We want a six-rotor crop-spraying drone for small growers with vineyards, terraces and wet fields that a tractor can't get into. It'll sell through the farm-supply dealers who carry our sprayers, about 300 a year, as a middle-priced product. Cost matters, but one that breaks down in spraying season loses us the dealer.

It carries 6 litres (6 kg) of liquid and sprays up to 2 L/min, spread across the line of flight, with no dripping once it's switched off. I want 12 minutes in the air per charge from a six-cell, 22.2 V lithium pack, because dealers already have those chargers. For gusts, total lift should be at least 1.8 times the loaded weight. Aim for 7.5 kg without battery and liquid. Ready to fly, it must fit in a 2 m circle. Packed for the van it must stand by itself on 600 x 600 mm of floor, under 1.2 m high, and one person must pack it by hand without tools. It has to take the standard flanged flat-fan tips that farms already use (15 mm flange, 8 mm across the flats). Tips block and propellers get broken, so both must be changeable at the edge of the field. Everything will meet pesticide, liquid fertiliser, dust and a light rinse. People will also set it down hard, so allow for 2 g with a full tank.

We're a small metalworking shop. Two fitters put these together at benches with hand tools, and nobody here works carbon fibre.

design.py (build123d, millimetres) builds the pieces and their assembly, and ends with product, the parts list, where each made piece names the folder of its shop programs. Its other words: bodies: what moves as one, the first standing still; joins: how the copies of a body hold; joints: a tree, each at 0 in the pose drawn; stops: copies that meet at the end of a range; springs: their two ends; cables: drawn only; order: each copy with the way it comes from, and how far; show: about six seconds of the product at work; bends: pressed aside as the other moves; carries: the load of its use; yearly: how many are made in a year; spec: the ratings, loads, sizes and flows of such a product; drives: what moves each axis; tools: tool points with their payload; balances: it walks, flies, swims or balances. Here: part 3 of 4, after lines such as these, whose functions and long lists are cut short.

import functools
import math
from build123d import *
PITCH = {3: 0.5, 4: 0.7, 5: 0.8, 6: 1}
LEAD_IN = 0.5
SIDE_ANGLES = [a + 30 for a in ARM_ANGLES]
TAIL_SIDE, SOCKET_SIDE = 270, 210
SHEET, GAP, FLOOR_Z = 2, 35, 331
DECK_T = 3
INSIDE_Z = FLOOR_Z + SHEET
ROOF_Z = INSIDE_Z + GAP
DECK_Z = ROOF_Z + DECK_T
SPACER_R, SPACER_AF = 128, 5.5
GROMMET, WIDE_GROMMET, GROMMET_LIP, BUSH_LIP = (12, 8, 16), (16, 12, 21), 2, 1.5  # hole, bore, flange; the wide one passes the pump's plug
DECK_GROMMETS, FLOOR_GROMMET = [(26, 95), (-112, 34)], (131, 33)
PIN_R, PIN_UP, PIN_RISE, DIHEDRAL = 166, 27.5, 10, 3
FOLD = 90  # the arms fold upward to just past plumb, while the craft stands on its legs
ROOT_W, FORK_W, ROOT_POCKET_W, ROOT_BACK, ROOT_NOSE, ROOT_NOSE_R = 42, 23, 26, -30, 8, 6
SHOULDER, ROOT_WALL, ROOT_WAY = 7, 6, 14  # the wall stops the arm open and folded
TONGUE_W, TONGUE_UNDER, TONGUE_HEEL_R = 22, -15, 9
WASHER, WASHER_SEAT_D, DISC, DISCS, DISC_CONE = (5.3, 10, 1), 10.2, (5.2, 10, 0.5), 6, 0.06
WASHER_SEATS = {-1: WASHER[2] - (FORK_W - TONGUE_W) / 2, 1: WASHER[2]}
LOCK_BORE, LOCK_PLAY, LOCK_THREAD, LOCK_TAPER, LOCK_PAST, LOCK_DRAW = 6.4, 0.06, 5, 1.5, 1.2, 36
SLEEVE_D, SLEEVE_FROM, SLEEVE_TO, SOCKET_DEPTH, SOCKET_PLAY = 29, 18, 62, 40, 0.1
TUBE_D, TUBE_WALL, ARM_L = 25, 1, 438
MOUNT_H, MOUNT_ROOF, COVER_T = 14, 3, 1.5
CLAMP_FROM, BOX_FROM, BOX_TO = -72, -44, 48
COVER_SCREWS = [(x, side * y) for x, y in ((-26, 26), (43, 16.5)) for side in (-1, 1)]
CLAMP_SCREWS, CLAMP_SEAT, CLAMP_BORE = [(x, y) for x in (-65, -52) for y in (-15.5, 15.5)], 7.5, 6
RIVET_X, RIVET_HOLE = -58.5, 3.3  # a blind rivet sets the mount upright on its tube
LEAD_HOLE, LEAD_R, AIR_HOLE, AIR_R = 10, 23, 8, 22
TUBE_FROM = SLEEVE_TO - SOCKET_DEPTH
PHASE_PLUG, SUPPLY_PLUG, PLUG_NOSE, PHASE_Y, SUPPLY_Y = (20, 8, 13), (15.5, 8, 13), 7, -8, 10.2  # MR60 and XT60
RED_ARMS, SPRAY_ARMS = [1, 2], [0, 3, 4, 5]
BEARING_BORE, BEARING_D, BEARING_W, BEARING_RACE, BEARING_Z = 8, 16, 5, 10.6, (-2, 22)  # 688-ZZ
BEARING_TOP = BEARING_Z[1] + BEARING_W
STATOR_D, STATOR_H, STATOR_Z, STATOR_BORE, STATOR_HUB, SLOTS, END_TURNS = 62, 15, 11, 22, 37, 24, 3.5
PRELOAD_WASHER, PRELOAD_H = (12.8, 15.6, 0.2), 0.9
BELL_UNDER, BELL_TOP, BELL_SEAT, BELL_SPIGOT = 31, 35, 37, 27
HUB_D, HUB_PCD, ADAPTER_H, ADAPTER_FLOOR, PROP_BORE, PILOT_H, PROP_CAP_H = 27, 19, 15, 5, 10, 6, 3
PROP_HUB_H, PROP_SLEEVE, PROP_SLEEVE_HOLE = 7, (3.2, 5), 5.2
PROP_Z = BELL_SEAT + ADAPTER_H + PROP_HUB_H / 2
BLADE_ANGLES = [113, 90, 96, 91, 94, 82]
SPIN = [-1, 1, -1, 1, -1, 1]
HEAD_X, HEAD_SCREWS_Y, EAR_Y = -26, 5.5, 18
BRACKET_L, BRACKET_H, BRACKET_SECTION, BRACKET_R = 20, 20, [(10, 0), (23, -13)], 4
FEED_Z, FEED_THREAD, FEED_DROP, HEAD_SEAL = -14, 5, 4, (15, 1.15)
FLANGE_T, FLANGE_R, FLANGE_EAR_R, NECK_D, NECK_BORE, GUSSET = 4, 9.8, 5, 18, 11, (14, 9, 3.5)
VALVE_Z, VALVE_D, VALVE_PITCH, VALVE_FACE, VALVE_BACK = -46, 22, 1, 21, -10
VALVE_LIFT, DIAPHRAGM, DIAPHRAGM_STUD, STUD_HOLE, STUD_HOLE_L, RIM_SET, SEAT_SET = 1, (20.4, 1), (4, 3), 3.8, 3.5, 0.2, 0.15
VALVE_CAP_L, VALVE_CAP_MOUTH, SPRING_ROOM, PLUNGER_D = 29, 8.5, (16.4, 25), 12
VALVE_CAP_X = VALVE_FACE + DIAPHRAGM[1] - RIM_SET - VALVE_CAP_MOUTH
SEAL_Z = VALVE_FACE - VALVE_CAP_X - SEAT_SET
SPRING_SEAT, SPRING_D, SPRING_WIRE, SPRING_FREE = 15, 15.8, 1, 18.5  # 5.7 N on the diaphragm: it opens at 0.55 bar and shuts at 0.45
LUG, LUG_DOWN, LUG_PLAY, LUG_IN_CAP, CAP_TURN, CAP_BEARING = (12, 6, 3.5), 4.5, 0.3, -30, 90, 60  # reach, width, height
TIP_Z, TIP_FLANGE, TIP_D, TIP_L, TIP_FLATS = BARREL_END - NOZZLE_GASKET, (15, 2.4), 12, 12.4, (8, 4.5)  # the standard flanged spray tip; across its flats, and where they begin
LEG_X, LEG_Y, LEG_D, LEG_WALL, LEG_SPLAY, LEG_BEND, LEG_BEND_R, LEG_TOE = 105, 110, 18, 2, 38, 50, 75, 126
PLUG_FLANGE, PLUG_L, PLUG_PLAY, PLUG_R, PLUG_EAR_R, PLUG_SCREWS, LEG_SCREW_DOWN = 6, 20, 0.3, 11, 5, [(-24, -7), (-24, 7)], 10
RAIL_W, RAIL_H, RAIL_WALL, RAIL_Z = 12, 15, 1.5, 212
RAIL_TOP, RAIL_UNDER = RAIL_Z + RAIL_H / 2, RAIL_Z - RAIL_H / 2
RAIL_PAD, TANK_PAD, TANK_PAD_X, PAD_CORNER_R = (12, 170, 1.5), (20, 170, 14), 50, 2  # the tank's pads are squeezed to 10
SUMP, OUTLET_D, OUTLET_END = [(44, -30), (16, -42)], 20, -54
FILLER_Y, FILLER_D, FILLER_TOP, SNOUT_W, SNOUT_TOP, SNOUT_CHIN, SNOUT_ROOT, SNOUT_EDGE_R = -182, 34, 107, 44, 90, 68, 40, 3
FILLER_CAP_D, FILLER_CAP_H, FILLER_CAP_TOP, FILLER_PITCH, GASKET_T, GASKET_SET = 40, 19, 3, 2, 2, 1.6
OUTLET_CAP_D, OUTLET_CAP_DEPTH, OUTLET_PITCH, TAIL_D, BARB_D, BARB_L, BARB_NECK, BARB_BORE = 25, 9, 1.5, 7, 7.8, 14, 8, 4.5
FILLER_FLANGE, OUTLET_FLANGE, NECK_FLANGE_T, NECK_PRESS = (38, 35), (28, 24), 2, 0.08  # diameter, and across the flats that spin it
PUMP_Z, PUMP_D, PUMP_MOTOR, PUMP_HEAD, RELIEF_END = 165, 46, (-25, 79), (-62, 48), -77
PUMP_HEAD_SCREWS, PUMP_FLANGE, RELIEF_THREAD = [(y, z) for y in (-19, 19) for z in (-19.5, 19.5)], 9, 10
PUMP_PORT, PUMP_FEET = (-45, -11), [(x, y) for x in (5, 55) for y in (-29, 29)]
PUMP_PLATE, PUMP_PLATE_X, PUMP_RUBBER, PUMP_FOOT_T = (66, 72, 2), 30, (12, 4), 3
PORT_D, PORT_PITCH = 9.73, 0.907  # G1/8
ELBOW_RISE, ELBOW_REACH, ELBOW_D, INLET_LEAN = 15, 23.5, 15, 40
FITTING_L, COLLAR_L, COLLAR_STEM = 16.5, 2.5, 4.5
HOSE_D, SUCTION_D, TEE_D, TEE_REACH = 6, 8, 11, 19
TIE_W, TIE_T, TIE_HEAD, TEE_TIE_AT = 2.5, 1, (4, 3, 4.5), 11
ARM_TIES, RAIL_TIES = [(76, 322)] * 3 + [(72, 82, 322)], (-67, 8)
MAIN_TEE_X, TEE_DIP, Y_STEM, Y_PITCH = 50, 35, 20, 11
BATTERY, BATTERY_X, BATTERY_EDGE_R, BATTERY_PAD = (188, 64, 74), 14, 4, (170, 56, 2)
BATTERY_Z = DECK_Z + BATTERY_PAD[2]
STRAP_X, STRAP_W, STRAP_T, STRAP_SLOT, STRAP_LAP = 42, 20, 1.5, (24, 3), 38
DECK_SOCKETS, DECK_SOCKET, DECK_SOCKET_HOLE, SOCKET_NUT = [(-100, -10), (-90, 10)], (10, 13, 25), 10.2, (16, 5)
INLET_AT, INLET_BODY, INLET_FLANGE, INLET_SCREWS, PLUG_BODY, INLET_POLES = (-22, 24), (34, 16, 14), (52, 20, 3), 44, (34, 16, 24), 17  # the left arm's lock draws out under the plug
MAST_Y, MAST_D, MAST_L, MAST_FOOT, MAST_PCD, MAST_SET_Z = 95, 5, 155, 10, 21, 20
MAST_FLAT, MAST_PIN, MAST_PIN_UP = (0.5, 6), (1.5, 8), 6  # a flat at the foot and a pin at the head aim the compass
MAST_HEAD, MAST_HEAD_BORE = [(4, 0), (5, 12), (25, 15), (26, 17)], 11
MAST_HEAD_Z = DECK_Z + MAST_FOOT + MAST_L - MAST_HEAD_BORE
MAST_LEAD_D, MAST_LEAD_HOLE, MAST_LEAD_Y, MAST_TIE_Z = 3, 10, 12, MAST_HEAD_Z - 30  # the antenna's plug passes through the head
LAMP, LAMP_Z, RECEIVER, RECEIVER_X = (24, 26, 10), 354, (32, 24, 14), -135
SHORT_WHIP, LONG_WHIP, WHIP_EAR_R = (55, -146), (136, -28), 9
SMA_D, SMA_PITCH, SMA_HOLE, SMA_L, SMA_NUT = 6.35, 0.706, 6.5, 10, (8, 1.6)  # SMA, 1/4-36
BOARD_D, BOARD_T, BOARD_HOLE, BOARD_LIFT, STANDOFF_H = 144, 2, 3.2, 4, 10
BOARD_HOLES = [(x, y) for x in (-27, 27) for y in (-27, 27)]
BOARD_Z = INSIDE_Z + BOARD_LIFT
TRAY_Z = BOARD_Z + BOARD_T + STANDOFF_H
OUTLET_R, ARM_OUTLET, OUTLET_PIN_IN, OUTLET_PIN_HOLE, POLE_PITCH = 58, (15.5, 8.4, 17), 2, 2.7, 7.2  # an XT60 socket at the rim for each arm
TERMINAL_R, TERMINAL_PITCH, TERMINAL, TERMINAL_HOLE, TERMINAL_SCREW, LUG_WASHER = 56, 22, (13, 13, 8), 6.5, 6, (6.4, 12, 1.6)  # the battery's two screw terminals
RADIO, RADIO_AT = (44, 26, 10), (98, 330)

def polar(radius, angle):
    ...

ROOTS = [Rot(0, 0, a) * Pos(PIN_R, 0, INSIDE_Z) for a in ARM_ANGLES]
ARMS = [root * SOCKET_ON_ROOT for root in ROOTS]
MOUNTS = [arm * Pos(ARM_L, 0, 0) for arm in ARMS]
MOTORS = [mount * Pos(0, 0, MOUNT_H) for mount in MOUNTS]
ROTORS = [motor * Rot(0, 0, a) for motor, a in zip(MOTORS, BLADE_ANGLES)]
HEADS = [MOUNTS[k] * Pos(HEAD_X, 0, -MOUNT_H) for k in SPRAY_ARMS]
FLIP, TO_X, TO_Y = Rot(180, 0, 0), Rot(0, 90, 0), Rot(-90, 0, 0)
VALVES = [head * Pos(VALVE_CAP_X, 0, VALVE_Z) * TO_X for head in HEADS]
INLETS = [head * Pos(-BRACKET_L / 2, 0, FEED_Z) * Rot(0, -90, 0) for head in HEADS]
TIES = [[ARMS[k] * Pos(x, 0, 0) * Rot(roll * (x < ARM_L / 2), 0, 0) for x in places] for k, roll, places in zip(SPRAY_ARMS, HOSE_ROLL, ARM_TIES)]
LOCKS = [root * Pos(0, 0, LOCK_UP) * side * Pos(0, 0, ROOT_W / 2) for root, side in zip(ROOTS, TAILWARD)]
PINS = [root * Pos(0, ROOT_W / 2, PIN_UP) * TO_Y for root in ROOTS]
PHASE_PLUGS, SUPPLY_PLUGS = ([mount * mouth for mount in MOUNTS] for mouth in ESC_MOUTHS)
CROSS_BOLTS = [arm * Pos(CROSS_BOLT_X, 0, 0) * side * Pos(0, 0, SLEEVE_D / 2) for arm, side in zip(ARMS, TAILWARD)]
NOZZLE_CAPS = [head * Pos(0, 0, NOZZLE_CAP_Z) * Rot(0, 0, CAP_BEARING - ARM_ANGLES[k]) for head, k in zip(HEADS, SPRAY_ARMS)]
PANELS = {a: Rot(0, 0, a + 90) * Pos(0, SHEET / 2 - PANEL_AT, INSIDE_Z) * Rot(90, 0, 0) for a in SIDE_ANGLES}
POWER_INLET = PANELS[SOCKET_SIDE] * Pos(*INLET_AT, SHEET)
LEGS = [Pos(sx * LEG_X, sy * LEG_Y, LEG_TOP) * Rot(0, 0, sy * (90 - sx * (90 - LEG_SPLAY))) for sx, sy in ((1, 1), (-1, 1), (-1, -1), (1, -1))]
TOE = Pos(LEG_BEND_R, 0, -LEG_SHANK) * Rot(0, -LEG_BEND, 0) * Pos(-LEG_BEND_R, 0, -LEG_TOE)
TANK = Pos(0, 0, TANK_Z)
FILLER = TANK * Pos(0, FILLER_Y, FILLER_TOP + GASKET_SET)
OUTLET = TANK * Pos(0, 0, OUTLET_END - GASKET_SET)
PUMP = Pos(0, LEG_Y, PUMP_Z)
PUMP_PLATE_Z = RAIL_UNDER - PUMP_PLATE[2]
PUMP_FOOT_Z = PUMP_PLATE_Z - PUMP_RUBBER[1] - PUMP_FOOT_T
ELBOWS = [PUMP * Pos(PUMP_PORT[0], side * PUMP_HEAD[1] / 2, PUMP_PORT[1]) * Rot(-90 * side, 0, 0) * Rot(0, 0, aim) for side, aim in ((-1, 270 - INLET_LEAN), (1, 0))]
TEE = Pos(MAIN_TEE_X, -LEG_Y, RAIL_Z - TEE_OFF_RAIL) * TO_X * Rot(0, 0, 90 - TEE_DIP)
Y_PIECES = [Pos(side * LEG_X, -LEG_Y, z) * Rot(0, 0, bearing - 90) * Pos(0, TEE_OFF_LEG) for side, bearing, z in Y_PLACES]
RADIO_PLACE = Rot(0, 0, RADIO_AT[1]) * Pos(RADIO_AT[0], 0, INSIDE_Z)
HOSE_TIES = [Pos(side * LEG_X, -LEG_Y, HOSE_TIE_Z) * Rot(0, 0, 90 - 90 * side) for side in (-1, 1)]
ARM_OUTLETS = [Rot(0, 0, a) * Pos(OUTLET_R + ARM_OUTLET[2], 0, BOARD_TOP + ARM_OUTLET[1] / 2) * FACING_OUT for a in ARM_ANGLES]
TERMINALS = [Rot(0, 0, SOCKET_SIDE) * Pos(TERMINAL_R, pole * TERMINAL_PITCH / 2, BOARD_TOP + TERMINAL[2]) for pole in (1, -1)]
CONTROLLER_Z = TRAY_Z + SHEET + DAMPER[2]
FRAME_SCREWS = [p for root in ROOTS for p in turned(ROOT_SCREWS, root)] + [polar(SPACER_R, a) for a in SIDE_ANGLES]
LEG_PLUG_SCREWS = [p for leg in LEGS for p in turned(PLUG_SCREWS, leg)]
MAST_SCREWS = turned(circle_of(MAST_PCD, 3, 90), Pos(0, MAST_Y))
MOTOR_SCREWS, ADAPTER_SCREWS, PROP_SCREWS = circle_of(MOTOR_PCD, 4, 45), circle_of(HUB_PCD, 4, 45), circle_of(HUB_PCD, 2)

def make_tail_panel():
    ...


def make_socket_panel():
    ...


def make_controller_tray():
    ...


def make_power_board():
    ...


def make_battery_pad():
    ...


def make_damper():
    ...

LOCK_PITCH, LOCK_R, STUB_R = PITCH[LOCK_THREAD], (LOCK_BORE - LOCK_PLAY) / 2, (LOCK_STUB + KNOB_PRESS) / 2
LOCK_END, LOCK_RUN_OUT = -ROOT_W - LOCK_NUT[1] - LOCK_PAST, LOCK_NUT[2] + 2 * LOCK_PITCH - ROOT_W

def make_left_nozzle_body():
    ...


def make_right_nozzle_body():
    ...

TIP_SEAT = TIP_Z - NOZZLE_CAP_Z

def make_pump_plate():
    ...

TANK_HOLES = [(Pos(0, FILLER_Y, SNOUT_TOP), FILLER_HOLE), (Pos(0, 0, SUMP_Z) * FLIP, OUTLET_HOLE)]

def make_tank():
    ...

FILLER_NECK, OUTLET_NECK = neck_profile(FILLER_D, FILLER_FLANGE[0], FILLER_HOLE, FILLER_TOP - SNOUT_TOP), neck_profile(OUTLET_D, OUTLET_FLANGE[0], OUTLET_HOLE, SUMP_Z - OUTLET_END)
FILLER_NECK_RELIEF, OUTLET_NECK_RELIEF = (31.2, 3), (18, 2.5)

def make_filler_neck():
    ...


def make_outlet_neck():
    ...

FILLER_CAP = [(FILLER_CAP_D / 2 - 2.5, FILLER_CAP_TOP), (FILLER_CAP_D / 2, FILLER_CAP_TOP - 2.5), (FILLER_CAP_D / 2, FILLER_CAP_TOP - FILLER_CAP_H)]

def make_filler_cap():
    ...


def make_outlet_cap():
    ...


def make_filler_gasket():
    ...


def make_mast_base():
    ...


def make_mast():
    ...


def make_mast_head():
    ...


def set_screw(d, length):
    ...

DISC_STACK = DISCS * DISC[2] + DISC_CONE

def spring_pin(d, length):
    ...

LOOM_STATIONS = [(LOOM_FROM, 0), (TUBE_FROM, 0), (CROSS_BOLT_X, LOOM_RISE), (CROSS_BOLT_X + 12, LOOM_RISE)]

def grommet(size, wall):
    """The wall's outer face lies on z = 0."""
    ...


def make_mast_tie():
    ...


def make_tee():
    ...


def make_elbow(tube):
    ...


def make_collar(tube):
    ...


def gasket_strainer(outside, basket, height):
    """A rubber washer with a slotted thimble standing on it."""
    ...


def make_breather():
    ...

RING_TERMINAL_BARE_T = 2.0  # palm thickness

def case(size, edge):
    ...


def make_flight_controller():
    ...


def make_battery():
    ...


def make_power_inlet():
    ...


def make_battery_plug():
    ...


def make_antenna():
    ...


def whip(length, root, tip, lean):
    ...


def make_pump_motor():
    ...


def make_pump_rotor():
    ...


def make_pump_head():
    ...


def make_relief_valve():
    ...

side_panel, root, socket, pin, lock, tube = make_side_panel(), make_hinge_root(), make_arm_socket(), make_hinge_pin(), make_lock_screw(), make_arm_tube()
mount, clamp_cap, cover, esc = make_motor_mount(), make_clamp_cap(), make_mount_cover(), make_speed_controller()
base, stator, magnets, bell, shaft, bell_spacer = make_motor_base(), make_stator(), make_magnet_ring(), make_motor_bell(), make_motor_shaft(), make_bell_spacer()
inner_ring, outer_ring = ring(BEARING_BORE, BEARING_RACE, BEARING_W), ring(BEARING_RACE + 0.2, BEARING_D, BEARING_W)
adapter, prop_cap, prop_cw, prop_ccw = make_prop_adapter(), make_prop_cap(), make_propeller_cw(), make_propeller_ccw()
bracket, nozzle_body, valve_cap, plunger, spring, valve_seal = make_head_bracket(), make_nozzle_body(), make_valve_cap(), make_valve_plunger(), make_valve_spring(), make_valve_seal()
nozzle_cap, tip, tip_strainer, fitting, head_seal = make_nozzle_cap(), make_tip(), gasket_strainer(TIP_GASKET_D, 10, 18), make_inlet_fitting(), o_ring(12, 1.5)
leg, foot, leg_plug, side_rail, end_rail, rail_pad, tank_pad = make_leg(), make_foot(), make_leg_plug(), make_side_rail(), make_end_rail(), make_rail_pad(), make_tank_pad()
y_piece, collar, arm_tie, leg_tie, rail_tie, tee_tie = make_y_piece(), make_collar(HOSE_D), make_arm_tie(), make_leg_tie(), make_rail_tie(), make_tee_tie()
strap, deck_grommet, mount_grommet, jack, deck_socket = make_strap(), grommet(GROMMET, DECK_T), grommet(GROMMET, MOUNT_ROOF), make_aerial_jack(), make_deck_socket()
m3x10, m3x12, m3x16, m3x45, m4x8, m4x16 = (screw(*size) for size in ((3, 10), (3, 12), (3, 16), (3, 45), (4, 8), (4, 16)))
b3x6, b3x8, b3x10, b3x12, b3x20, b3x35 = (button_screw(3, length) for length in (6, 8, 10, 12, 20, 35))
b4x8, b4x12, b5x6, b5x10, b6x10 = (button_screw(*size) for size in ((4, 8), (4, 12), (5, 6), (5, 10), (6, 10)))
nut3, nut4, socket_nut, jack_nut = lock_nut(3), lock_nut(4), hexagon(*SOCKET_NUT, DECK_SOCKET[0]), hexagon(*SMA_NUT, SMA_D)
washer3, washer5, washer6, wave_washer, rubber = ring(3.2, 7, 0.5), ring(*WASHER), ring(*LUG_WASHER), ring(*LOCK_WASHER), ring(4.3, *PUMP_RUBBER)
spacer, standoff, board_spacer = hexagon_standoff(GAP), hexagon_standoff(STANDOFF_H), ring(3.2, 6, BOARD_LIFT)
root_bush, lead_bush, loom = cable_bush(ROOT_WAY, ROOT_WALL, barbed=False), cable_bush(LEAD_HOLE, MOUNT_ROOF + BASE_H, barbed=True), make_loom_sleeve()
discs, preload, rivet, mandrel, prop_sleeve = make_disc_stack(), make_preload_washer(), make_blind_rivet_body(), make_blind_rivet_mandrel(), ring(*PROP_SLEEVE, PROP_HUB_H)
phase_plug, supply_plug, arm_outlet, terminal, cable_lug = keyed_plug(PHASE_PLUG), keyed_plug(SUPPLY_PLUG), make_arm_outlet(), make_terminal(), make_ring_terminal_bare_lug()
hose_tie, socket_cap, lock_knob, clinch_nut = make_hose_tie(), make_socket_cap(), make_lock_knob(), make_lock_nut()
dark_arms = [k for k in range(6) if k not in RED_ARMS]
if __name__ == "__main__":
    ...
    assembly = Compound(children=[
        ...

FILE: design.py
        *[PANELS[a] * side_panel for a in SIDE_ANGLES if a not in (TAIL_SIDE, SOCKET_SIDE)],  # Side panel
        PANELS[TAIL_SIDE] * make_tail_panel(),  # Tail panel-1
        PANELS[SOCKET_SIDE] * make_socket_panel(),  # Socket panel-1
        *[Pos(*polar(SPACER_R, a), INSIDE_Z) * spacer for a in SIDE_ANGLES],  # Plate spacer
        *[Pos(x, y, DECK_Z) * m3x10 for x, y in FRAME_SCREWS],  # Deck screw
        *[Pos(x, y, FLOOR_Z) * FLIP * b3x10 for x, y in FRAME_SCREWS],  # Floor screw
        Pos(*FLOOR_GROMMET, INSIDE_Z) * grommet(WIDE_GROMMET, SHEET),  # Grommet-1
        *[Pos(x, y, DECK_Z) * deck_grommet for x, y in DECK_GROMMETS],  # Deck grommet
        *[at * root for at in ROOTS],  # Hinge root
        *[at * Pos(-SHOULDER - ROOT_WALL, 0, GAP / 2) * TO_X * FLIP * root_bush for at in ROOTS],  # Root bush
        *[at * pin for at in PINS],  # Hinge pin
        *[at * Pos(0, 0, -ROOT_W) * FLIP * washer5 for at in PINS],  # Pin washer
        *[at * Pos(0, 0, -ROOT_W - WASHER[2]) * FLIP * discs for at in PINS],  # Disc spring stack
        *[at * Pos(0, 0, -ROOT_W - WASHER[2] - DISC_STACK) * FLIP * nut4 for at in PINS],  # Pin nut
        *[at * Pos(0, side * (TONGUE_W / 2 - seat), PIN_UP) * Rot(-90 * side, 0, 0) * washer5 for at in ROOTS for side, seat in WASHER_SEATS.items()],  # Hinge washer
        *[at * lock for at in LOCKS],  # Lock screw
        *[at * lock_knob for at in LOCKS],  # Lock knob
        *[at * wave_washer for at in LOCKS],  # Lock washer
        *[at * Pos(0, 0, -ROOT_W) * FLIP * clinch_nut for at in LOCKS],  # Lock nut
        *[at * socket for at in ARMS],  # Arm socket
        *[at * loom for at in ARMS],  # Loom sleeve
        *[at * Pos(TUBE_FROM, 0, 0) * tube for at in ARMS],  # Arm tube
        *[at * b3x35 for at in CROSS_BOLTS],  # Cross bolt
        *[at * Pos(0, 0, -SLEEVE_D) * FLIP * nut3 for at in CROSS_BOLTS],  # Cross nut
        *[MOUNTS[k] * mount for k in dark_arms],  # Motor mount
        *[MOUNTS[k] * mount for k in RED_ARMS],  # Red motor mount
        *[MOUNTS[k] * clamp_cap for k in dark_arms],  # Clamp cap
        *[MOUNTS[k] * clamp_cap for k in RED_ARMS],  # Red clamp cap
        *[at * Pos(x, y, CLAMP_SEAT) * m3x16 for at in MOUNTS for x, y in CLAMP_SCREWS],  # Clamp screw
        *[at * Pos(RIVET_X, 0, 0) * rivet for at in MOTORS],  # Mount rivet
        *[at * Pos(RIVET_X, 0, 0) * mandrel for at in MOTORS],  # Rivet mandrel
        *[at * Pos(0, 0, -MOUNT_H) * cover for at in MOUNTS],  # Mount cover
        *[at * Pos(x, y, -MOUNT_H) * FLIP * b3x8 for at in MOUNTS for x, y in COVER_SCREWS],  # Cover screw
        *[at * esc for at in MOUNTS],  # Speed controller
        *[at * phase_plug for at in PHASE_PLUGS],  # Phase plug
        *[at * supply_plug for at in SUPPLY_PLUGS],  # Supply plug
        *[at * Pos(BOX_FROM, 0, 0) * TO_X * FLIP * mount_grommet for at in MOUNTS],  # Mount grommet
        *[at * Pos(-LEAD_R, 0, -MOUNT_ROOF) * FLIP * lead_bush for at in MOTORS],  # Lead bush
        *[at * base for at in MOTORS],  # Motor base
        *[at * Pos(x, y, -MOUNT_ROOF) * FLIP * m4x8 for at in MOTORS for x, y in MOTOR_SCREWS],  # Motor screw
        *[at * Pos(0, 0, STATOR_Z) * stator for at in MOTORS],  # Stator
        *[at * Pos(0, 0, BEARING_Z[1] - PRELOAD_H) * preload for at in MOTORS],  # Preload washer
        *[at * Pos(0, 0, z) * outer_ring for at in MOTORS for z in BEARING_Z],  # Bearing outer ring
        *[at * Pos(0, 0, z) * inner_ring for at in MOTORS for z in BEARING_Z],  # Bearing inner ring
        *[at * magnets for at in ROTORS],  # Magnet ring
        *[at * bell for at in ROTORS],  # Motor bell
        *[at * shaft for at in ROTORS],  # Motor shaft
        *[at * Pos(0, 0, BEARING_TOP) * bell_spacer for at in ROTORS],  # Bell spacer
        *[at * Pos(0, 0, BEARING_Z[0]) * FLIP * washer5 for at in ROTORS],  # Shaft washer
        *[at * Pos(0, 0, BEARING_Z[0] - 1) * FLIP * b5x10 for at in ROTORS],  # Shaft screw
        *[at * Pos(0, 0, BELL_SEAT) * adapter for at in ROTORS],  # Prop adapter
        *[at * Pos(x, y, BELL_SEAT + ADAPTER_FLOOR) * m3x10 for at in ROTORS for x, y in ADAPTER_SCREWS],  # Adapter screw
        *[at * Pos(0, 0, PROP_Z) * prop_cw for at in ROTORS[0::2]],  # Propeller CW
        *[at * Pos(0, 0, PROP_Z) * prop_ccw for at in ROTORS[1::2]],  # Propeller CCW
        *[at * Pos(x, y, PROP_Z - PROP_HUB_H / 2) * prop_sleeve for at in ROTORS for x, y in PROP_SCREWS],  # Hub sleeve
        *[at * Pos(0, 0, PROP_Z + PROP_HUB_H / 2) * prop_cap for at in ROTORS],  # Prop cap
        *[at * Pos(x, y, PROP_Z + PROP_HUB_H / 2 + PROP_CAP_H) * b3x20 for at in ROTORS for x, y in PROP_SCREWS],  # Prop screw
        *[at * bracket for at in HEADS],  # Head bracket
        *[at * Pos(0, y, COVER_T) * b3x8 for at in HEADS for y in (-HEAD_SCREWS_Y, HEAD_SCREWS_Y)],  # Bracket screw
        *[at * fitting for at in INLETS],  # Inlet fitting
        *[at * Pos(BRACKET_L / 2, 0, FEED_Z) * TO_X * washer5 for at in HEADS],  # Plug washer
        *[at * Pos(BRACKET_L / 2 + 1, 0, FEED_Z) * TO_X * b5x6 for at in HEADS],  # Feed plug
        *[at * Pos(0, 0, HEAD_SEAL[1] / 2 - BRACKET_H) * head_seal for at in HEADS],  # Head seal
        *[at * nozzle_body for at in HEADS[:2]],  # Nozzle body
        HEADS[2] * make_left_nozzle_body(),  # Left nozzle body-1
        HEADS[3] * make_right_nozzle_body(),  # Right nozzle body-1
        *[at * Pos(0, y, -BRACKET_H - FLANGE_T) * FLIP * washer3 for at in HEADS for y in (-EAR_Y, EAR_Y)],  # Ear washer
        *[at * Pos(0, y, -BRACKET_H - FLANGE_T - 0.5) * FLIP * m3x12 for at in HEADS for y in (-EAR_Y, EAR_Y)],  # Ear screw
        *[at * Pos(0, 0, SEAL_Z) * valve_seal for at in VALVES],  # Valve seal
        *[at * plunger for at in VALVES],  # Valve plunger
        *[at * Pos(0, 0, SPRING_SEAT) * spring for at in VALVES],  # Valve spring
        *[at * valve_cap for at in VALVES],  # Valve cap
        *[at * Pos(0, 0, TIP_Z) * tip_strainer for at in HEADS],  # Tip strainer
        *[at * Pos(0, 0, TIP_SEAT) * Rot(0, 0, -CAP_BEARING) * tip for at in NOZZLE_CAPS],  # Spray tip
        *[at * nozzle_cap for at in NOZZLE_CAPS],  # Nozzle cap
        *[at * TO_X * arm_tie for row in TIES for at in row],  # Arm tie
        *[at * leg for at in LEGS],  # Leg
        *[at * TOE * foot for at in LEGS],  # Foot
        *[at * leg_plug for at in LEGS],  # Leg plug
        *[Pos(x, y, INSIDE_Z) * b4x8 for x, y in LEG_PLUG_SCREWS],  # Plug screw
        *[at * Pos(LEG_D / 2, 0, -LEG_SCREW_DOWN) * TO_X * b4x12 for at in LEGS],  # Leg screw
        *[Pos(x, 0, RAIL_Z) * Rot(0, 0, 90) * side_rail for x in (-LEG_X, LEG_X)],  # Side rail
        *[Pos(0, y, RAIL_Z) * end_rail for y in (-LEG_Y, LEG_Y)],  # End rail
        Pos(0, LEG_Y, PUMP_PLATE_Z) * make_pump_plate(),  # Pump plate-1
        *[Pos(x, 0, RAIL_TOP) * rail_pad for x in (-LEG_X, LEG_X)],  # Rail pad
        *[Pos(x, 0, FLOOR_Z - TANK_PAD[2]) * tank_pad for x in (-TANK_PAD_X, TANK_PAD_X)],  # Tank pad
        TANK * make_tank(),  # Tank-1
        TANK * TANK_HOLES[0][0] * make_filler_neck(),  # Filler neck-1
        TANK * TANK_HOLES[1][0] * make_outlet_neck(),  # Outlet neck-1
        FILLER * Pos(0, 0, FILLER_CAP_TOP) * make_breather(),  # Breather-1
        FILLER * make_filler_cap(),  # Filler cap-1
        FILLER * Pos(0, 0, -GASKET_T) * make_filler_gasket(),  # Filler gasket-1
        OUTLET * make_outlet_cap(),  # Outlet cap-1
        OUTLET * gasket_strainer(OUTLET_D - 0.4, 12, 24),  # Sump strainer-1
        PUMP * make_pump_motor(),  # Pump motor-1
        PUMP * make_pump_rotor(),  # Pump rotor-1
        PUMP * make_pump_head(),  # Pump head-1
        PUMP * make_relief_valve(),  # Relief valve-1
        *[PUMP * Pos(PUMP_HEAD[0], y, z) * Rot(0, -90, 0) * m3x45 for y, z in PUMP_HEAD_SCREWS],  # Pump head screw
        *[Pos(x, LEG_Y + y, PUMP_FOOT_Z + PUMP_FOOT_T) * rubber for x, y in PUMP_FEET],  # Pump rubber
        *[Pos(x, LEG_Y + y, PUMP_FOOT_Z) * FLIP * m4x16 for x, y in PUMP_FEET],  # Pump screw
        *[Pos(x, LEG_Y + y, RAIL_UNDER) * nut4 for x, y in PUMP_FEET],  # Pump nut
        ELBOWS[0] * make_elbow(SUCTION_D),  # Suction elbow-1
        ELBOWS[0] * Pos(ELBOW_REACH - COLLAR_L, 0, ELBOW_RISE) * TO_X * make_collar(SUCTION_D),  # Suction collar-1
        ELBOWS[1] * make_elbow(HOSE_D),  # Pressure elbow-1
        ELBOWS[1] * Pos(ELBOW_REACH - COLLAR_L, 0, ELBOW_RISE) * TO_X * make_collar(HOSE_D),  # Pressure collar-1
        TEE * make_tee(),  # Tee-1
        *[at * y_piece for at in Y_PIECES],  # Y piece
        *[at * Pos(x, 0, Y_STEM - COLLAR_L) * collar for at in Y_PIECES for x in (-Y_PITCH / 2, Y_PITCH / 2)],  # Y collar
        *[Pos(MAIN_TEE_X + x, -LEG_Y, RAIL_Z) * TO_X * tee_tie for x in (-TEE_TIE_AT, TEE_TIE_AT)],  # Tee tie
        *[at * Pos(0, 0, -Y_STEM / 2) * leg_tie for at in Y_PIECES],  # Leg tie
        *[at * hose_tie for at in HOSE_TIES],  # Hose tie
        *[Pos(x, -LEG_Y, RAIL_Z) * TO_X * rail_tie for x in RAIL_TIES],  # Rail tie
        *[Pos(x, y, INSIDE_Z) * board_spacer for x, y in BOARD_HOLES],  # Board spacer
        Pos(0, 0, BOARD_Z) * make_power_board(),  # Power board-1
        *[at * arm_outlet for at in ARM_OUTLETS],  # Arm outlet
        *[at * supply_plug for at in ARM_OUTLETS],  # Arm plug
        *[at * terminal for at in TERMINALS],  # Board terminal
        *[at * cable_lug for at in TERMINALS],  # Cable lug
        *[at * Pos(0, 0, RING_TERMINAL_BARE_T) * washer6 for at in TERMINALS],  # Lug washer
        *[at * Pos(0, 0, RING_TERMINAL_BARE_T + LUG_WASHER[2]) * b6x10 for at in TERMINALS],  # Lug screw
        *[Pos(x, y, FLOOR_Z) * FLIP * b3x12 for x, y in BOARD_HOLES],  # Board screw
        *[Pos(x, y, BOARD_Z + BOARD_T) * standoff for x, y in BOARD_HOLES],  # Tray standoff
        Pos(0, 0, TRAY_Z) * make_controller_tray(),  # Controller tray-1
        *[Pos(x, y, TRAY_Z + SHEET) * b3x6 for x, y in BOARD_HOLES],  # Tray screw
        Pos(0, 0, TRAY_Z + SHEET) * make_damper(),  # Damper-1
        Pos(0, 0, CONTROLLER_Z) * make_flight_controller(),  # Flight controller-1
        RADIO_PLACE * case(RADIO, 1),  # Telemetry radio-1
        Pos(RECEIVER_X, 0, DECK_Z) * case(RECEIVER, 2),  # Receiver-1
        PANELS[TAIL_SIDE] * Pos(0, LAMP_Z - INSIDE_Z, SHEET) * case(LAMP, 1.5),  # Status lamp-1
        *[Pos(x, y, INSIDE_Z) * jack for x, y in (SHORT_WHIP, LONG_WHIP)],  # Aerial jack
        *[Pos(x, y, FLOOR_Z) * FLIP * jack_nut for x, y in (SHORT_WHIP, LONG_WHIP)],  # Aerial nut
        Pos(*SHORT_WHIP, FLOOR_Z - SMA_NUT[1]) * whip(70, 10, 6, 13),  # Short aerial-1
        Pos(*LONG_WHIP, FLOOR_Z - SMA_NUT[1]) * whip(163, 13, 5, 0),  # Long aerial-1
        Pos(0, MAST_Y, DECK_Z) * make_mast_base(),  # Mast base-1
        *[Pos(x, y, ROOF_Z) * FLIP * b3x8 for x, y in MAST_SCREWS],  # Mast screw
        Pos(0, MAST_Y, DECK_Z + MAST_FOOT) * make_mast(),  # Mast-1
        Pos(MAST_D / 2 - MAST_FLAT[0] + 4, MAST_Y, DECK_Z + MAST_SET_Z) * TO_X * set_screw(3, 4),  # Mast set screw-1
        Pos(0, MAST_Y, MAST_HEAD_Z) * make_mast_head(),  # Mast head-1
        Pos(0, MAST_Y, MAST_HEAD_Z + MAST_PIN_UP) * TO_X * spring_pin(*MAST_PIN),  # Mast pin-1
        Pos(0, MAST_Y, MAST_HEAD_Z + MAST_HEAD[-1][1]) * make_antenna(),  # Satellite antenna-1
        Pos(0, MAST_Y, MAST_TIE_Z) * make_mast_tie(),  # Mast tie-1
        Pos(BATTERY_X, 0, DECK_Z) * make_battery_pad(),  # Battery pad-1
        Pos(BATTERY_X, 0, BATTERY_Z) * make_battery(),  # Battery-1
        *[Pos(x, 0, ROOF_Z) * strap for x in (-STRAP_X, STRAP_X)],  # Battery strap
        Pos(*DECK_SOCKETS[0], DECK_Z) * deck_socket,  # Black deck socket-1
        Pos(*DECK_SOCKETS[1], DECK_Z) * deck_socket,  # Red deck socket-1
        *[Pos(x, y, ROOF_Z) * FLIP * socket_nut for x, y in DECK_SOCKETS],  # Socket nut
        Pos(*DECK_SOCKETS[0], DECK_Z + DECK_SOCKET[2]) * socket_cap,  # Black socket cap-1
        Pos(*DECK_SOCKETS[1], DECK_Z + DECK_SOCKET[2]) * socket_cap,  # Red socket cap-1
        POWER_INLET * make_power_inlet(),  # Power inlet-1
        *[POWER_INLET * Pos(x, 0, INLET_FLANGE[2]) * b3x10 for x in (-INLET_SCREWS / 2, INLET_SCREWS / 2)],  # Inlet screw
        *[POWER_INLET * Pos(x, 0, -SHEET) * FLIP * nut3 for x in (-INLET_SCREWS / 2, INLET_SCREWS / 2)],  # Inlet nut
        POWER_INLET * Pos(0, 0, INLET_FLANGE[2]) * make_battery_plug(),  # Battery plug-1
    ])


# ---- The product
def point(place, x=0, y=0, z=0):
    return [round(v, 3) for v in (place * Pos(x, y, z)).position]


def way(place, x=0, y=0, z=0):
    return [round(v, 6) for v in (place * Pos(x, y, z)).position - place.position]


def of(name, k, each=1):
    """The copies of a piece that belong to arm, head or leg k."""
    return [f"{name}-{k * each + n + 1}" for n in range(each)]


def one(name, k):
    return f"{name}-{k + 1}"


def coloured(name, k):
    return one(f"Red {name.lower()}", RED_ARMS.index(k)) if k in RED_ARMS else one(name, SPRAY_ARMS.index(k))


NOZZLE_BODIES = ["Nozzle body-1", "Nozzle body-2", "Left nozzle body-1", "Right nozzle body-1"]


def ties_of(n):
    first = sum(map(len, TIES[:n]))
    return [one("Arm tie", first + k) for k in range(len(TIES[n]))]


def propeller_of(k):
    return one("Propeller CCW" if SPIN[k] > 0 else "Propeller CW", k // 2)


def put(copies, direction, travel):
    return {"put": [copies] if isinstance(copies, str) else copies, "from": direction, "travel": travel}


def made(material, finish, folder, **more):
    return {"folder": folder, "material": material, "finish": finish, **more}


def bought(name, material, finish, grams, **more):
    return {"bought": name, "material": material, "finish": finish, "grams": grams, **more}


def thread(male, d, pitch, start, end):
    return {"male": male, "d": d, "pitch": pitch, "from": list(start), "to": list(end)}


WORLD, ABOVE, BELOW = Location(), [0, 0, 1], [0, 0, -1]
ALU, LAMINATE, ACETAL = "aluminium 6061-T6", "phenolic laminate", "acetal (POM)"
CARBON, BLACK, GREY, RED, BRIGHT, COAT = "#26282b plastic", "#1c1c1e anodised aluminium", "#3c3a38 anodised aluminium", "#c0161c anodised aluminium", "aluminium", "black paint"
YELLOW = "#f5d800 plastic"
MOTOR_SET = "frameless brushless outrunner motor 6215, 24 slots, 28 poles, 340 KV, 25.2 V 50 A"
PUMP_UNIT = "brushed DC motor 24 V 60 W, 3000 rpm, with foot and eccentric, for a diaphragm pump"
ELBOW_UNIT, Y_UNIT = "push-fit water elbow, G1/8 to {} mm hose", "push-fit water Y, 6 mm hose"
TIE, BLIND_RIVET = "cable tie 2.5 x 160, nylon, 80 N", "blind rivet 3.2 x 6, dome, aluminium, grip 1.5 to 3.5"

pieces = {
    "Bottom plate": made(LAMINATE, CARBON, "bottom_plate"), "Top plate": made(LAMINATE, "#3a3f46 plastic", "top_plate"),
    "Side panel": made(LAMINATE, CARBON, "side_panel"), "Tail panel": made(LAMINATE, CARBON, "tail_panel"), "Socket panel": made(LAMINATE, CARBON, "socket_panel"),
    "Controller tray": made(LAMINATE, CARBON, "controller_tray"), "Power board": made("FR4", "green", "power_board"),
    "Hinge root": made(ALU, BLACK, "hinge_root"),
    "Arm socket": made(ALU, BRIGHT, "arm_socket"),
    "Hinge pin": made("stainless steel 420", "stainless steel", "hinge_pin"),
    "Lock screw": made("stainless steel 420", "stainless steel", "lock_screw", threads=[thread(True, LOCK_THREAD, LOCK_PITCH, (0, 0, LOCK_END), (0, 0, LOCK_RUN_OUT - LOCK_PITCH))]),
    "Lock knob": made("aluminium 7075-T6", RED, "lock_knob"),
    "Arm tube": made(ALU, "#26282b anodised aluminium", "arm_tube"),
    "Motor mount": made(ALU, GREY, "motor_mount"), "Red motor mount": made(ALU, RED, "motor_mount"),
    "Clamp cap": made(ALU, GREY, "clamp_cap"), "Red clamp cap": made(ALU, RED, "clamp_cap"), "Mount cover": made("aluminium 5052-H32", BLACK, "mount_cover"),
    "Motor base": made(ALU, BLACK, "motor_base"), "Motor bell": made(ALU, BLACK, "motor_bell"), "Motor shaft": made("stainless steel 420", "stainless steel", "motor_shaft"),
    "Bell spacer": made("stainless steel 303", "stainless steel", "bell_spacer"), "Prop adapter": made(ALU, BRIGHT, "prop_adapter"), "Prop cap": made(ALU, BRIGHT, "prop_cap"),
    "Propeller CW": made("PA6-GF30", "#3b4452 plastic", "propeller_cw"), "Propeller CCW": made("PA6-GF30", "#3b4452 plastic", "propeller_ccw"),
    "Head bracket": made(ALU, BLACK, "head_bracket"),
    **{name: made(ACETAL, "black plastic", name.lower().replace(" ", "_"), threads=[thread(True, VALVE_D, VALVE_PITCH, (VALVE_FACE, 0, VALVE_Z), (VALVE_CAP_X, 0, VALVE_Z))])
       for name in ("Nozzle body", "Left nozzle body", "Right nozzle body")},
    "Valve cap": made(ACETAL, "black plastic", "valve_cap", threads=[thread(False, VALVE_D, VALVE_PITCH, (0, 0, 0), (0, 0, VALVE_CAP_MOUTH))]),
    "Valve plunger": made(ACETAL, "#e0301c plastic", "valve_plunger"), "Valve spring": made("stainless steel 304", "stainless steel", "valve_spring"),

    "Valve seal": made("rubber FKM", "black rubber", "valve_seal"),
    "Nozzle cap": made("PP", "#18b4f0 plastic", "nozzle_cap"),
    "Leg": made(ALU, COAT, "leg"), "Side rail": made(ALU, COAT, "side_rail"), "End rail": made(ALU, COAT, "end_rail"),
    "Pump plate": made("aluminium 5052-H32", COAT, "pump_plate"), "Leg plug": made(ALU, BLACK, "leg_plug"),
    "Rail pad": made("rubber EPDM", "black rubber", "rail_pad"), "Tank pad": made("foam", "black foam", "tank_pad"),
    "Battery pad": made("foam", "black foam", "battery_pad"), "Damper": made("foam", "grey foam", "damper"),
    "Tank": made("HDPE", YELLOW, "tank"),
    "Filler neck": made("HDPE", YELLOW, "filler_neck", threads=[thread(True, FILLER_D, FILLER_PITCH, (0, 0, FILLER_NECK[0][1]), (0, 0, NECK_FLANGE_T + FILLER_NECK_RELIEF[1]))]),
    "Outlet neck": made("HDPE", YELLOW, "outlet_neck", threads=[thread(True, OUTLET_D, OUTLET_PITCH, (0, 0, OUTLET_NECK[0][1]), (0, 0, NECK_FLANGE_T + OUTLET_NECK_RELIEF[1]))]),
    "Filler cap": made("PP", "white plastic", "filler_cap", threads=[thread(False, FILLER_D, FILLER_PITCH, (0, 0, FILLER_CAP[-1][1]), (0, 0, 0))]),
    "Filler gasket": made("rubber FKM", "black rubber", "filler_gasket"),
    "Outlet cap": made("PP", "white plastic", "outlet_cap", threads=[thread(False, OUTLET_D, OUTLET_PITCH, (0, 0, OUTLET_CAP_DEPTH), (0, 0, 0))]),
    "Mast base": made(ALU, BLACK, "mast_base"), "Mast": made("aluminium 7075-T6", BLACK, "mast"), "Mast head": made(ALU, BLACK, "mast_head"),
    # Every screw that has no locking nut goes in with threadlocker, but for the propellers' screws, which have a nylon patch
    **{name: {"bought": size, "finish": finish} for finish, sizes in {
        "blackened steel": {"Deck screw": "ISO4762 M3x10", "Clamp screw": "ISO4762 M3x16"},
        "stainless steel": {"Floor screw": "ISO7380 M3x10", "Pin washer": "ISO7089 M5", "Pin nut": "ISO10511 M4", "Cross bolt": "ISO7380 M3x35", "Cross nut": "ISO10511 M3",
                            "Cover screw": "ISO7380 M3x8", "Motor screw": "ISO4762 M4x8", "Shaft washer": "ISO7089 M5", "Shaft screw": "ISO7380 M5x10", "Adapter screw": "ISO4762 M3x10",
                            "Bracket screw": "ISO7380 M3x8", "Feed plug": "ISO7380 M5x6", "Ear screw": "ISO4762 M3x12", "Plug screw": "ISO7380 M4x8",
                            "Leg screw": "ISO7380 M4x12", "Pump screw": "ISO4762 M4x16", "Pump head screw": "ISO4762 M3x45", "Pump nut": "ISO10511 M4", "Board screw": "ISO7380 M3x12", "Tray screw": "ISO7380 M3x6",
                            "Mast screw": "ISO7380 M3x8", "Mast set screw": "ISO4026 M3x4", "Inlet screw": "ISO7380 M3x10", "Inlet nut": "ISO10511 M3", "Socket nut": "ISO4035 M10x0.75",
                            "Lock washer": "DIN137 M5", "Lock nut": "CLINCH M5", "Ear washer": "ISO7089 M3", "Lug washer": "ISO7089 M6", "Lug screw": "ISO7380 M6x10"},
        "white plastic": {"Plug washer": "NYLON M5"},
        "steel": {"Bearing outer ring": "BEARING 688", "Bearing inner ring": "BEARING 688"}}.items() for name, size in sizes.items()},
    "Head seal": {"bought": "ORING 12x1.5", "material": "rubber FKM"},
    "Prop screw": bought("button-head screw ISO 7380 M3 x 20 with nylon locking patch, stainless", "stainless steel 304", "stainless steel", 1.32, threads=[thread(True, 3, PITCH[3], (0, 0, -20), (0, 0, -2))]),
    "Hinge washer": bought("friction washer 5.3 x 10 x 1, vulcanised fibre", "phenolic laminate", "#7a3a28 plastic", 0.07),
    "Disc spring stack": bought("six nested disc springs DIN 2093 A, 10 x 5.2 x 0.5, stainless, 1950 N", "stainless spring steel 301", "stainless steel", 1.3),
    "Preload washer": bought("wave spring washer for bearing 625, 15.6 x 12.8 x 0.2, 20 N", "spring steel", "bright steel", 0.098, flexible=True),
    "Mount rivet": bought(BLIND_RIVET, "aluminium AlMg3.5", "aluminium", 0.16, set=True), "Rivet mandrel": bought(BLIND_RIVET, "mild steel", "zinc steel", 0.18),
    "Mast pin": bought("slotted spring pin ISO 8752 1.5 x 8, heavy duty, 1.58 kN", "spring steel", "oiled spring steel", 0.066, flexible=True),
    "Hub sleeve": bought("spacer sleeve 3.2 x 5 x 7, stainless", "stainless steel 303", "stainless steel", 0.64),
    "Loom sleeve": bought("insulating sleeve 8 x 0.5, 60 long, silicone on glass braid", "silicone", "black rubber", 1, flexible=True),
    "Plate spacer": bought("hexagon standoff M3 x 35, female-female, 5.5 across flats, brass", "brass", "brass", 5.8, threads=[thread(False, 3, 0.5, (0, 0, 0), (0, 0, GAP))]),
    "Tray standoff": bought("hexagon standoff M3 x 10, female-female, 5.5 across flats, brass", "brass", "brass", 1.76, threads=[thread(False, 3, 0.5, (0, 0, z), (0, 0, STANDOFF_H / 2)) for z in (0, STANDOFF_H)]),
    "Board spacer": bought("spacer sleeve 3.2 x 6 x 4, nylon", "nylon", "white plastic", 0.1),
    **{name: bought(f"rubber grommet for a {size[0]} mm hole, {size[0]} x {size[1]}, {wall} mm panel", "rubber", "black rubber", grams, flexible=True)
       for name, size, wall, grams in (("Grommet", WIDE_GROMMET, SHEET, 1.44), ("Deck grommet", GROMMET, DECK_T, 1.03), ("Mount grommet", GROMMET, MOUNT_ROOF, 1.03))},
    **{name: bought(f"cable grommet sleeve for a {hole} mm hole", "rubber", "black rubber", 0.5) for name, hole in (("Root bush", ROOT_WAY), ("Lead bush", LEAD_HOLE))},
    "Stator": bought(MOTOR_SET, "copper on silicon steel", "copper", 150), "Magnet ring": bought(MOTOR_SET, "steel and neodymium", "black paint", 66),  # a whole motor weighs 325 g
    "Speed controller": bought("brushless speed controller 6S 25.2 V 50 A, with current and speed limits, potted, with heat sink and keyed sockets", "aluminium", "black plastic", 36),
    "Phase plug": bought("keyed plug MR60, 3 poles, 60 A", "nylon", YELLOW, 5), "Supply plug": bought("keyed plug XT60I, 2 poles and a signal pin, 60 A", "nylon", YELLOW, 3.5),
    "Arm plug": bought("keyed plug XT60, 2 poles, 60 A", "nylon", YELLOW, 3.5), "Arm outlet": bought("keyed board socket XT60PW, 2 poles, 60 A", "nylon", YELLOW, 3.5),
    "Board terminal": bought("solder-in board terminal M6, 13 x 13, 250 A", "brass", "tin", 10, threads=[thread(False, TERMINAL_SCREW, PITCH[TERMINAL_SCREW], (0, 0, 0), (0, 0, LEAD_IN - TERMINAL[2]))]),
    "Cable lug": bought("bare ring terminal 16 mm2, M6", "copper, tinned", "tin", 4.9),
    "Inlet fitting": bought("push-fit water connector, M5 to 6 mm hose", "brass", "black plastic", 11, threads=[thread(True, FEED_THREAD, 0.8, (0, 0, 0), (0, 0, -4))]),
    "Tip strainer": bought("spray tip strainer, 100 mesh, with its gasket", "rubber FKM", "black rubber", 1.2),
    "Spray tip": bought("flat fan spray tip 110-015 with 8 mm flats, 0.59 L/min at 3 bar", "acetal", "light grey plastic", 1.8),
    **{name: bought(TIE, "pa66", "white plastic", 0.4, flexible=True) for name in ("Arm tie", "Tee tie", "Leg tie", "Hose tie", "Rail tie")},
    "Mast tie": bought("cable tie 2.5 x 100, nylon, 80 N", "pa66", "black plastic", 0.2, flexible=True),
    "Foot": bought("ribbed rubber plug for tube dia. 18 x 2", "rubber", "black rubber", 3),
    "Breather": bought("push-in duckbill vent valve, 6 mm bore, 2 L/min of air at 5 mbar, for an 8 mm hole", "rubber FKM", "white rubber", 0.7),
    "Sump strainer": bought("suction strainer, 50 mesh, with its gasket", "rubber FKM", "black rubber", 2),
    "Pump motor": bought(PUMP_UNIT, "steel", "black paint", 250, threads=[thread(False, 3, 0.5, (PUMP_MOTOR[0], y, z), (PUMP_MOTOR[0] + PUMP_FLANGE, y, z)) for y, z in PUMP_HEAD_SCREWS]),
    "Pump rotor": bought(PUMP_UNIT, "copper on silicon steel", "copper", 130),
    "Pump head": bought("diaphragm pump head with check valves, 3 L/min, 4.8 bar, ports G1/8", "PP", "#e4e0d0 plastic", 65, threads=[
        thread(False, RELIEF_THREAD, 1, (PUMP_HEAD[0], 0, 0), (PUMP_HEAD[0] + 8, 0, 0)),
        *(thread(False, PORT_D, PORT_PITCH, *((PUMP_PORT[0], side * (PUMP_HEAD[1] / 2 - deep), PUMP_PORT[1]) for deep in (0, 9))) for side in (-1, 1))]),
    "Relief valve": bought("screw-in relief valve for the pump head, 4.8 bar", "PP", "black plastic", 15, threads=[thread(True, RELIEF_THREAD, 1, (PUMP_HEAD[0], 0, 0), (PUMP_HEAD[0] + 7, 0, 0))]),
    "Pump rubber": bought("rubber washer 4.3 x 12 x 4", "rubber", "black rubber", 0.5),
    **{f"{name} elbow": bought(ELBOW_UNIT.format(tube), "pbt", "black plastic", 13.6, threads=[thread(True, PORT_D, PORT_PITCH, (0, 0, 0), (0, 0, -6))]) for name, tube in (("Suction", SUCTION_D), ("Pressure", HOSE_D))},
    **{f"{name} collar": bought(unit, "pom", "#1e50d0 plastic", 0.4) for name, unit in (("Suction", ELBOW_UNIT.format(SUCTION_D)), ("Pressure", ELBOW_UNIT.format(HOSE_D)), ("Y", Y_UNIT))},
    "Tee": bought("push-fit water tee, 6 mm hose", "acetal", "black plastic", 6), "Y piece": bought(Y_UNIT, "acetal", "black plastic", 6),
    "Flight controller": bought("spraying flight controller with gyros, accelerometers and barometer, 5 V 2 W", "aluminium", "dark grey paint", 48),
    "Telemetry radio": bought("telemetry radio 433 MHz, 5 V 0.5 W", "ABS", "black plastic", 16),
    "Receiver": bought("radio control receiver 2.4 GHz, 5 V 0.3 W", "ABS", "#dfe4dc plastic", 12),
    "Status lamp": bought("RGB status lamp module, 5 V 1 W", "PC", "white plastic", 10),
    "Satellite antenna": bought("GNSS antenna with compass, 5 V 0.3 W", "ASA", "white plastic", 30),
    "Aerial jack": bought("SMA bulkhead jack", "brass", "brass", 3, threads=[thread(True, SMA_D, SMA_PITCH, (0, 0, 0), (0, 0, -SMA_L))]),
    "Aerial nut": bought("thin nut 1/4-36 for an SMA jack", "brass", "brass", 0.3, threads=[thread(False, SMA_D, SMA_PITCH, (0, 0, 0), (0, 0, SMA_NUT[1]))]),
    **{name: bought(kind, "ABS", "black plastic", grams, threads=[thread(False, SMA_D, SMA_PITCH, (0, 0, 0), (0, 0, -7))])
       for name, kind, grams in (("Short aerial", "SMA whip aerial 2.4 GHz", 7), ("Long aerial", "SMA whip aerial 433 MHz", 16))},
    # Neither the pack nor its leads have a cut-out, which would drop the craft: each branch has its fuse on the board, the flight controller comes down at 21 V, and the pack is charged by its balance lead
    "Battery": bought("lithium polymer battery pack 6S 22.2 V 16 Ah 25 C, with balance lead", "lithium polymer", "#dcdad2 plastic", 1950),
    "Battery strap": bought("hook-and-loop battery strap 20 x 330", "fabric", "black fabric", 7, flexible=True),
    **{f"{colour.title()} deck socket": bought(f"4 mm panel socket 32 A, {colour}", "nylon", f"{colour} plastic", 9, threads=[thread(True, DECK_SOCKET[0], 0.75, (0, 0, 0), (0, 0, -DECK_T - 6))])
       for colour in ("black", "red")},
    **{f"{colour.title()} socket cap": bought(f"rubber stopper for a 7 mm mouth, {colour}", "rubber", f"{colour} rubber", 0.7) for colour in ("black", "red")},
    "Power inlet": bought("keyed anti-spark panel socket, 2 poles, 300 A", "nylon", "black plastic", 28),
    "Battery plug": bought("keyed anti-spark plug, 2 poles, 300 A", "nylon", "black plastic", 30),
}

LOCK_OUT = 360 * LOCK_DRAW / LOCK_PITCH  # the first five turns are in the nut; the rest of the way is a straight pull
BLADES_STOWED = [90 * (1 + spin) - a for spin, a in zip(SPIN, BLADE_ANGLES)]  # each propeller is turned along its arm before that is folded
bodies, joins, joints, stops, springs, bends, drives = {"frame": []}, [], [], [], [], [], []
for k in range(6):
    arm, rotor, lock_body = f"arm {k + 1}", f"rotor {k + 1}", f"lock {k + 1}"
    bodies[lock_body] = [one(name, k) for name in ("Lock screw", "Lock washer", "Lock knob")]
    bodies[arm] = [*(one(name, k) for name in ("Arm socket", "Arm tube", "Cross bolt", "Cross nut", "Mount cover", "Speed controller", "Motor base", "Stator", "Mount grommet", "Lead bush",
                                               "Loom sleeve", "Mount rivet", "Rivet mandrel", "Phase plug", "Supply plug", "Preload washer")), *of("Hinge washer", k, 2),
                   coloured("Motor mount", k), coloured("Clamp cap", k), *of("Clamp screw", k, 4), *of("Cover screw", k, 4), *of("Motor screw", k, 4), *of("Bearing outer ring", k, 2)]
    bodies[rotor] = [*(one(name, k) for name in ("Magnet ring", "Motor bell", "Motor shaft", "Bell spacer", "Shaft washer", "Shaft screw", "Prop adapter", "Prop cap")),
                     propeller_of(k), *of("Bearing inner ring", k, 2), *of("Adapter screw", k, 4), *of("Prop screw", k, 2), *of("Hub sleeve", k, 2)]
    joins += [[one("Arm tube", k), one("Arm socket", k), "glue"], [one("Arm tube", k), coloured("Motor mount", k), "clamp"], [one("Speed controller", k), one("Mount cover", k), "glue"],
              [one("Stator", k), one("Motor base", k), "glue"], [one("Magnet ring", k), one("Motor bell", k), "glue"], [one("Motor shaft", k), one("Motor bell", k), "press"],
              [one("Lock knob", k), one("Lock screw", k), "press"], [one("Lock nut", k), one("Hinge root", k), "press"],
              [one("Root bush", k), one("Hinge root", k), "glue"], [one("Mount grommet", k), coloured("Motor mount", k), "snap"],
              [one("Rivet mandrel", k), one("Mount rivet", k), "crimp"], [one("Loom sleeve", k), one("Arm socket", k), "glue"], *([washer, one("Arm socket", k), "glue"] for washer in of("Hinge washer", k, 2)),
              *([one(plug, k), one(socket, k), "press"] for plug, socket in (("Phase plug", "Speed controller"), ("Supply plug", "Speed controller"), ("Arm plug", "Arm outlet"))),
              [one("Arm outlet", k), "Power board-1", "solder"], *([sleeve, propeller_of(k), "glue"] for sleeve in of("Hub sleeve", k, 2)),
              [one("Bell spacer", k), one("Motor shaft", k), "glue"], [of("Bearing outer ring", k, 2)[0], one("Motor base", k), "press"],
              *([race, one("Motor shaft", k), "press"] for race in of("Bearing inner ring", k, 2))]  # the inner rings are a push fit, with retaining compound
    joints += [{"name": lock_body, "type": "screw", "on": "frame", "moves": lock_body, "at": point(LOCKS[k]), "axis": way(LOCKS[k], z=1), "pitch": LOCK_PITCH, "range": [0, LOCK_OUT], "comes_out": True},
               {"name": f"fold {k + 1}", "type": "hinge", "on": "frame", "moves": arm, "at": point(ROOTS[k], z=PIN_UP), "axis": way(ROOTS[k], y=-1), "range": [0, FOLD],
                "after": {lock_body: LOCK_OUT, rotor: BLADES_STOWED[k]}, "holds_by": [one("Lock screw", k), one("Arm socket", k)]},
               {"name": rotor, "type": "hinge", "on": arm, "moves": rotor, "at": point(MOTORS[k]), "axis": way(MOTORS[k], z=1)}]
    stops += [{"joint": f"fold {k + 1}", "at": end, "between": [one("Arm socket", k), one("Hinge root", k)]} for end in (0, FOLD)]
    stops.append({"joint": lock_body, "at": 0, "between": [one("Lock washer", k), one("Hinge root", k)]})
    # 340 rpm/V gives 0.028 N m an ampere: 32 A steadily. The controller allows 50 A and 5200 rpm, at which the propeller asks 1.35 N m and gives 55 N
    drives.append({"joint": rotor, "by": [one("Stator", k), one("Magnet ring", k)], "rated": 0.9, "peak": 1.4, "speed": 5200 * 6})
for n, k in enumerate(SPRAY_ARMS):
    arm, valve = f"arm {k + 1}", f"valve {n + 1}"
    bodies[arm] += [*(one(name, n) for name in ("Head bracket", "Inlet fitting", "Plug washer", "Feed plug", "Head seal", "Valve spring", "Valve cap", "Tip strainer", "Spray tip", "Nozzle cap")),
                    NOZZLE_BODIES[n], *of("Bracket screw", n, 2), *of("Ear washer", n, 2), *of("Ear screw", n, 2), *ties_of(n)]
    bodies[valve] = [one(name, n) for name in ("Valve plunger", "Valve seal")]
    joins += [[one("Valve seal", n), one("Valve plunger", n), "press"], [one("Tip strainer", n), one("Nozzle cap", n), "press"]]
    joins += [[tie, one("Arm tube", k), "tie"] for tie in ties_of(n)]
    bends.append([one("Valve seal", n), one("Valve cap", n)])
    joints.append({"name": valve, "type": "slide", "on": arm, "moves": valve, "at": point(VALVES[n]), "axis": way(VALVES[n], z=1), "range": [0, VALVE_LIFT], "holds_by": "load"})
    stops += [{"joint": valve, "at": 0, "between": [one("Valve seal", n), NOZZLE_BODIES[n]]}, {"joint": valve, "at": VALVE_LIFT, "between": [one("Valve plunger", n), one("Valve cap", n)]}]
    springs.append({"copy": one("Valve spring", n), "from": [arm, point(VALVES[n], z=SPRING_ROOM[1])], "to": [valve, point(VALVES[n], z=SPRING_SEAT)]})
bodies |= {"pump rotor": ["Pump rotor-1"], "filler cap": ["Filler cap-1", "Filler gasket-1", "Breather-1"]}
joints += [{"name": "pump", "type": "hinge", "on": "frame", "moves": "pump rotor", "at": point(PUMP), "axis": [1, 0, 0]},
           {"name": "filler", "type": "screw", "on": "frame", "moves": "filler cap", "at": point(FILLER), "axis": ABOVE, "pitch": FILLER_PITCH, "range": [0, 360 * 8], "comes_out": True}]
# The four tips pass 2 L/min at 2.2 bar; under 1 L/min the pump is pulsed. Its 1 cm3 a turn asks 0.13 N m at the relief valve's 4.8 bar; its 5 A fuse sets the peak
drives.append({"joint": "pump", "by": ["Pump motor-1", "Pump rotor-1"], "rated": 0.13, "peak": 0.25, "speed": 3000 * 6})
joins += [*([f"Leg-{leg}", rail_copy, "weld"] for rail_copy, legs in {"Side rail-1": (2, 3), "Side rail-2": (1, 4), "End rail-1": (3, 4), "End rail-2": (1, 2)}.items() for leg in legs),  # TIG
          ["Pump plate-1", "End rail-2", "weld"], *([one("Foot", k), one("Leg", k), "press"] for k in range(4)),
          *([one("Rail pad", k), one("Side rail", k), "glue"] for k in range(2)), *([one("Tank pad", k), "Bottom plate-1", "glue"] for k in range(2)),
          ["Filler neck-1", "Tank-1", "weld"], ["Outlet neck-1", "Tank-1", "weld"],
          ["Breather-1", "Filler cap-1", "press"], ["Filler gasket-1", "Filler cap-1", "press"], ["Mast tie-1", "Mast-1", "tie"],
          *([tie, held, "tie"] for tie in of("Tee tie", 0, 2) for held in ("End rail-1", "Tee-1")), *([tie, "End rail-1", "tie"] for tie in of("Rail tie", 0, 2)),
          *([one("Leg tie", k), held, "tie"] for k in range(2) for held in (one("Leg", k + 2), one("Y piece", k))),
          *([one("Hose tie", k), one("Leg", k + 2), "tie"] for k in range(2)), *([panel, "Bottom plate-1", "glue"] for panel in [*of("Side panel", 0, 4), "Tail panel-1", "Socket panel-1"]),
          *([terminal, "Power board-1", "solder"] for terminal in of("Board terminal", 0, 2)), *([f"{colour} socket cap-1", f"{colour} deck socket-1", "press"] for colour in ("Black", "Red")),
          ["Mast pin-1", "Mast head-1", "press"], ["Mast-1", "Mast head-1", "glue"], ["Grommet-1", "Bottom plate-1", "snap"], *([one("Deck grommet", k), "Top plate-1", "snap"] for k in range(2)),
          # These, the pads and the speed controllers stick on double-sided tape, and peel off to be changed
          ["Damper-1", "Controller tray-1", "glue"], ["Flight controller-1", "Damper-1", "glue"], ["Telemetry radio-1", "Bottom plate-1", "glue"], ["Receiver-1", "Top plate-1", "glue"],
          ["Status lamp-1", "Tail panel-1", "glue"], ["Satellite antenna-1", "Mast head-1", "glue"], ["Battery pad-1", "Top plate-1", "glue"],
          *([tie, held, "tie"] for tie in of("Battery strap", 0, 2) for held in ("Battery-1", "Top plate-1")),  # the straps close by hook and loop, and open by hand
          ["Battery plug-1", "Power inlet-1", "press"]]  # every plug is held by its sprung contacts, and a hand pulls it


def cable(d, finish, *stations):
    """Stations are (body, point) or (body, point, direction); without a direction the cable heads from the station before to the one after."""
    spots = [Vector(s[1]) for s in stations]
    heads = [Vector(s[2]) if len(s) > 2 else (spots[min(n + 1, len(spots) - 1)] - p).normalized() + (p - spots[max(n - 1, 0)]).normalized() if 0 < n < len(spots) - 1
             else spots[max(n, 1)] - spots[max(n, 1) - 1] for n, (s, p) in enumerate(zip(stations, spots))]
    return {"d": d, "finish": finish, "through": [[s[0], list(s[1]), [round(v, 4) for v in head.normalized()]] for s, head in zip(stations, heads)]}


def on(body, place, at, direction=None):
    return (body, point(place, *at), way(place, *direction)) if direction else (body, point(place, *at))


def fixed(at, direction=None):
    return on("frame", WORLD, at, direction)


OUT, IN, RISE, DROP = (1, 0, 0), (-1, 0, 0), (0, 0, 1), (0, 0, -1)
POLES_OF = ((1, "#d8281c plastic"), (-1, "black rubber"))
LEAD, HOSE = "black rubber", "#e6e4cf plastic"
MID_Z, PORT_Z, SIGNAL_BOW = INSIDE_Z + GAP / 2, CONTROLLER_Z + 7, (94, 32)
BOW_R, BOW_RISE = 12, 1.5  # each of the four quarter turns in which an arm's lead lies between its plug and the root
MAIN_LEAD, MOTOR_LEAD, PHASE_PITCH = 8, 3.4, 6  # 6 and 14 AWG in silicone


def slack_bow(k, pole):
    """From the arm's plug to the root, with the 17 mm that folding takes and 10 mm to spare."""
    turns = [(0, RISE), (1, (pole, 0, 0)), (2, RISE), (1, (-pole, 0, 0)), (0, RISE)]
    return [on("frame", ARM_OUTLETS[k], (pole * (POLE_PITCH / 2 + aside * BOW_R), n * BOW_RISE, SUPPLY_PLUG[2] + n * BOW_R), heading) for n, (aside, heading) in enumerate(turns)]


def through_arm(k, y, z):
    """From the root's bush, through the loom's sleeve and the tube, into the mount. The pair changes sides in the tube, red under black."""
    arm = f"arm {k + 1}"
    return [on("frame", ROOTS[k], (-SHOULDER - ROOT_WALL - BUSH_LIP, y, GAP / 2 + z), OUT), *(on(arm, ARMS[k], (x, y, z + rise), OUT) for x, rise in LOOM_STATIONS),
            on(arm, ARMS[k], (ARM_L / 3, y, z), OUT), on(arm, ARMS[k], (2 * ARM_L / 3, 0, z - 2 * MOTOR_LEAD * (y > 0)), OUT),
            *(on(arm, MOUNTS[k], (x, -y, z), OUT) for x in (BOX_FROM - GROMMET_LIP, BOX_FROM + MOUNT_ROOF + GROMMET_LIP))]
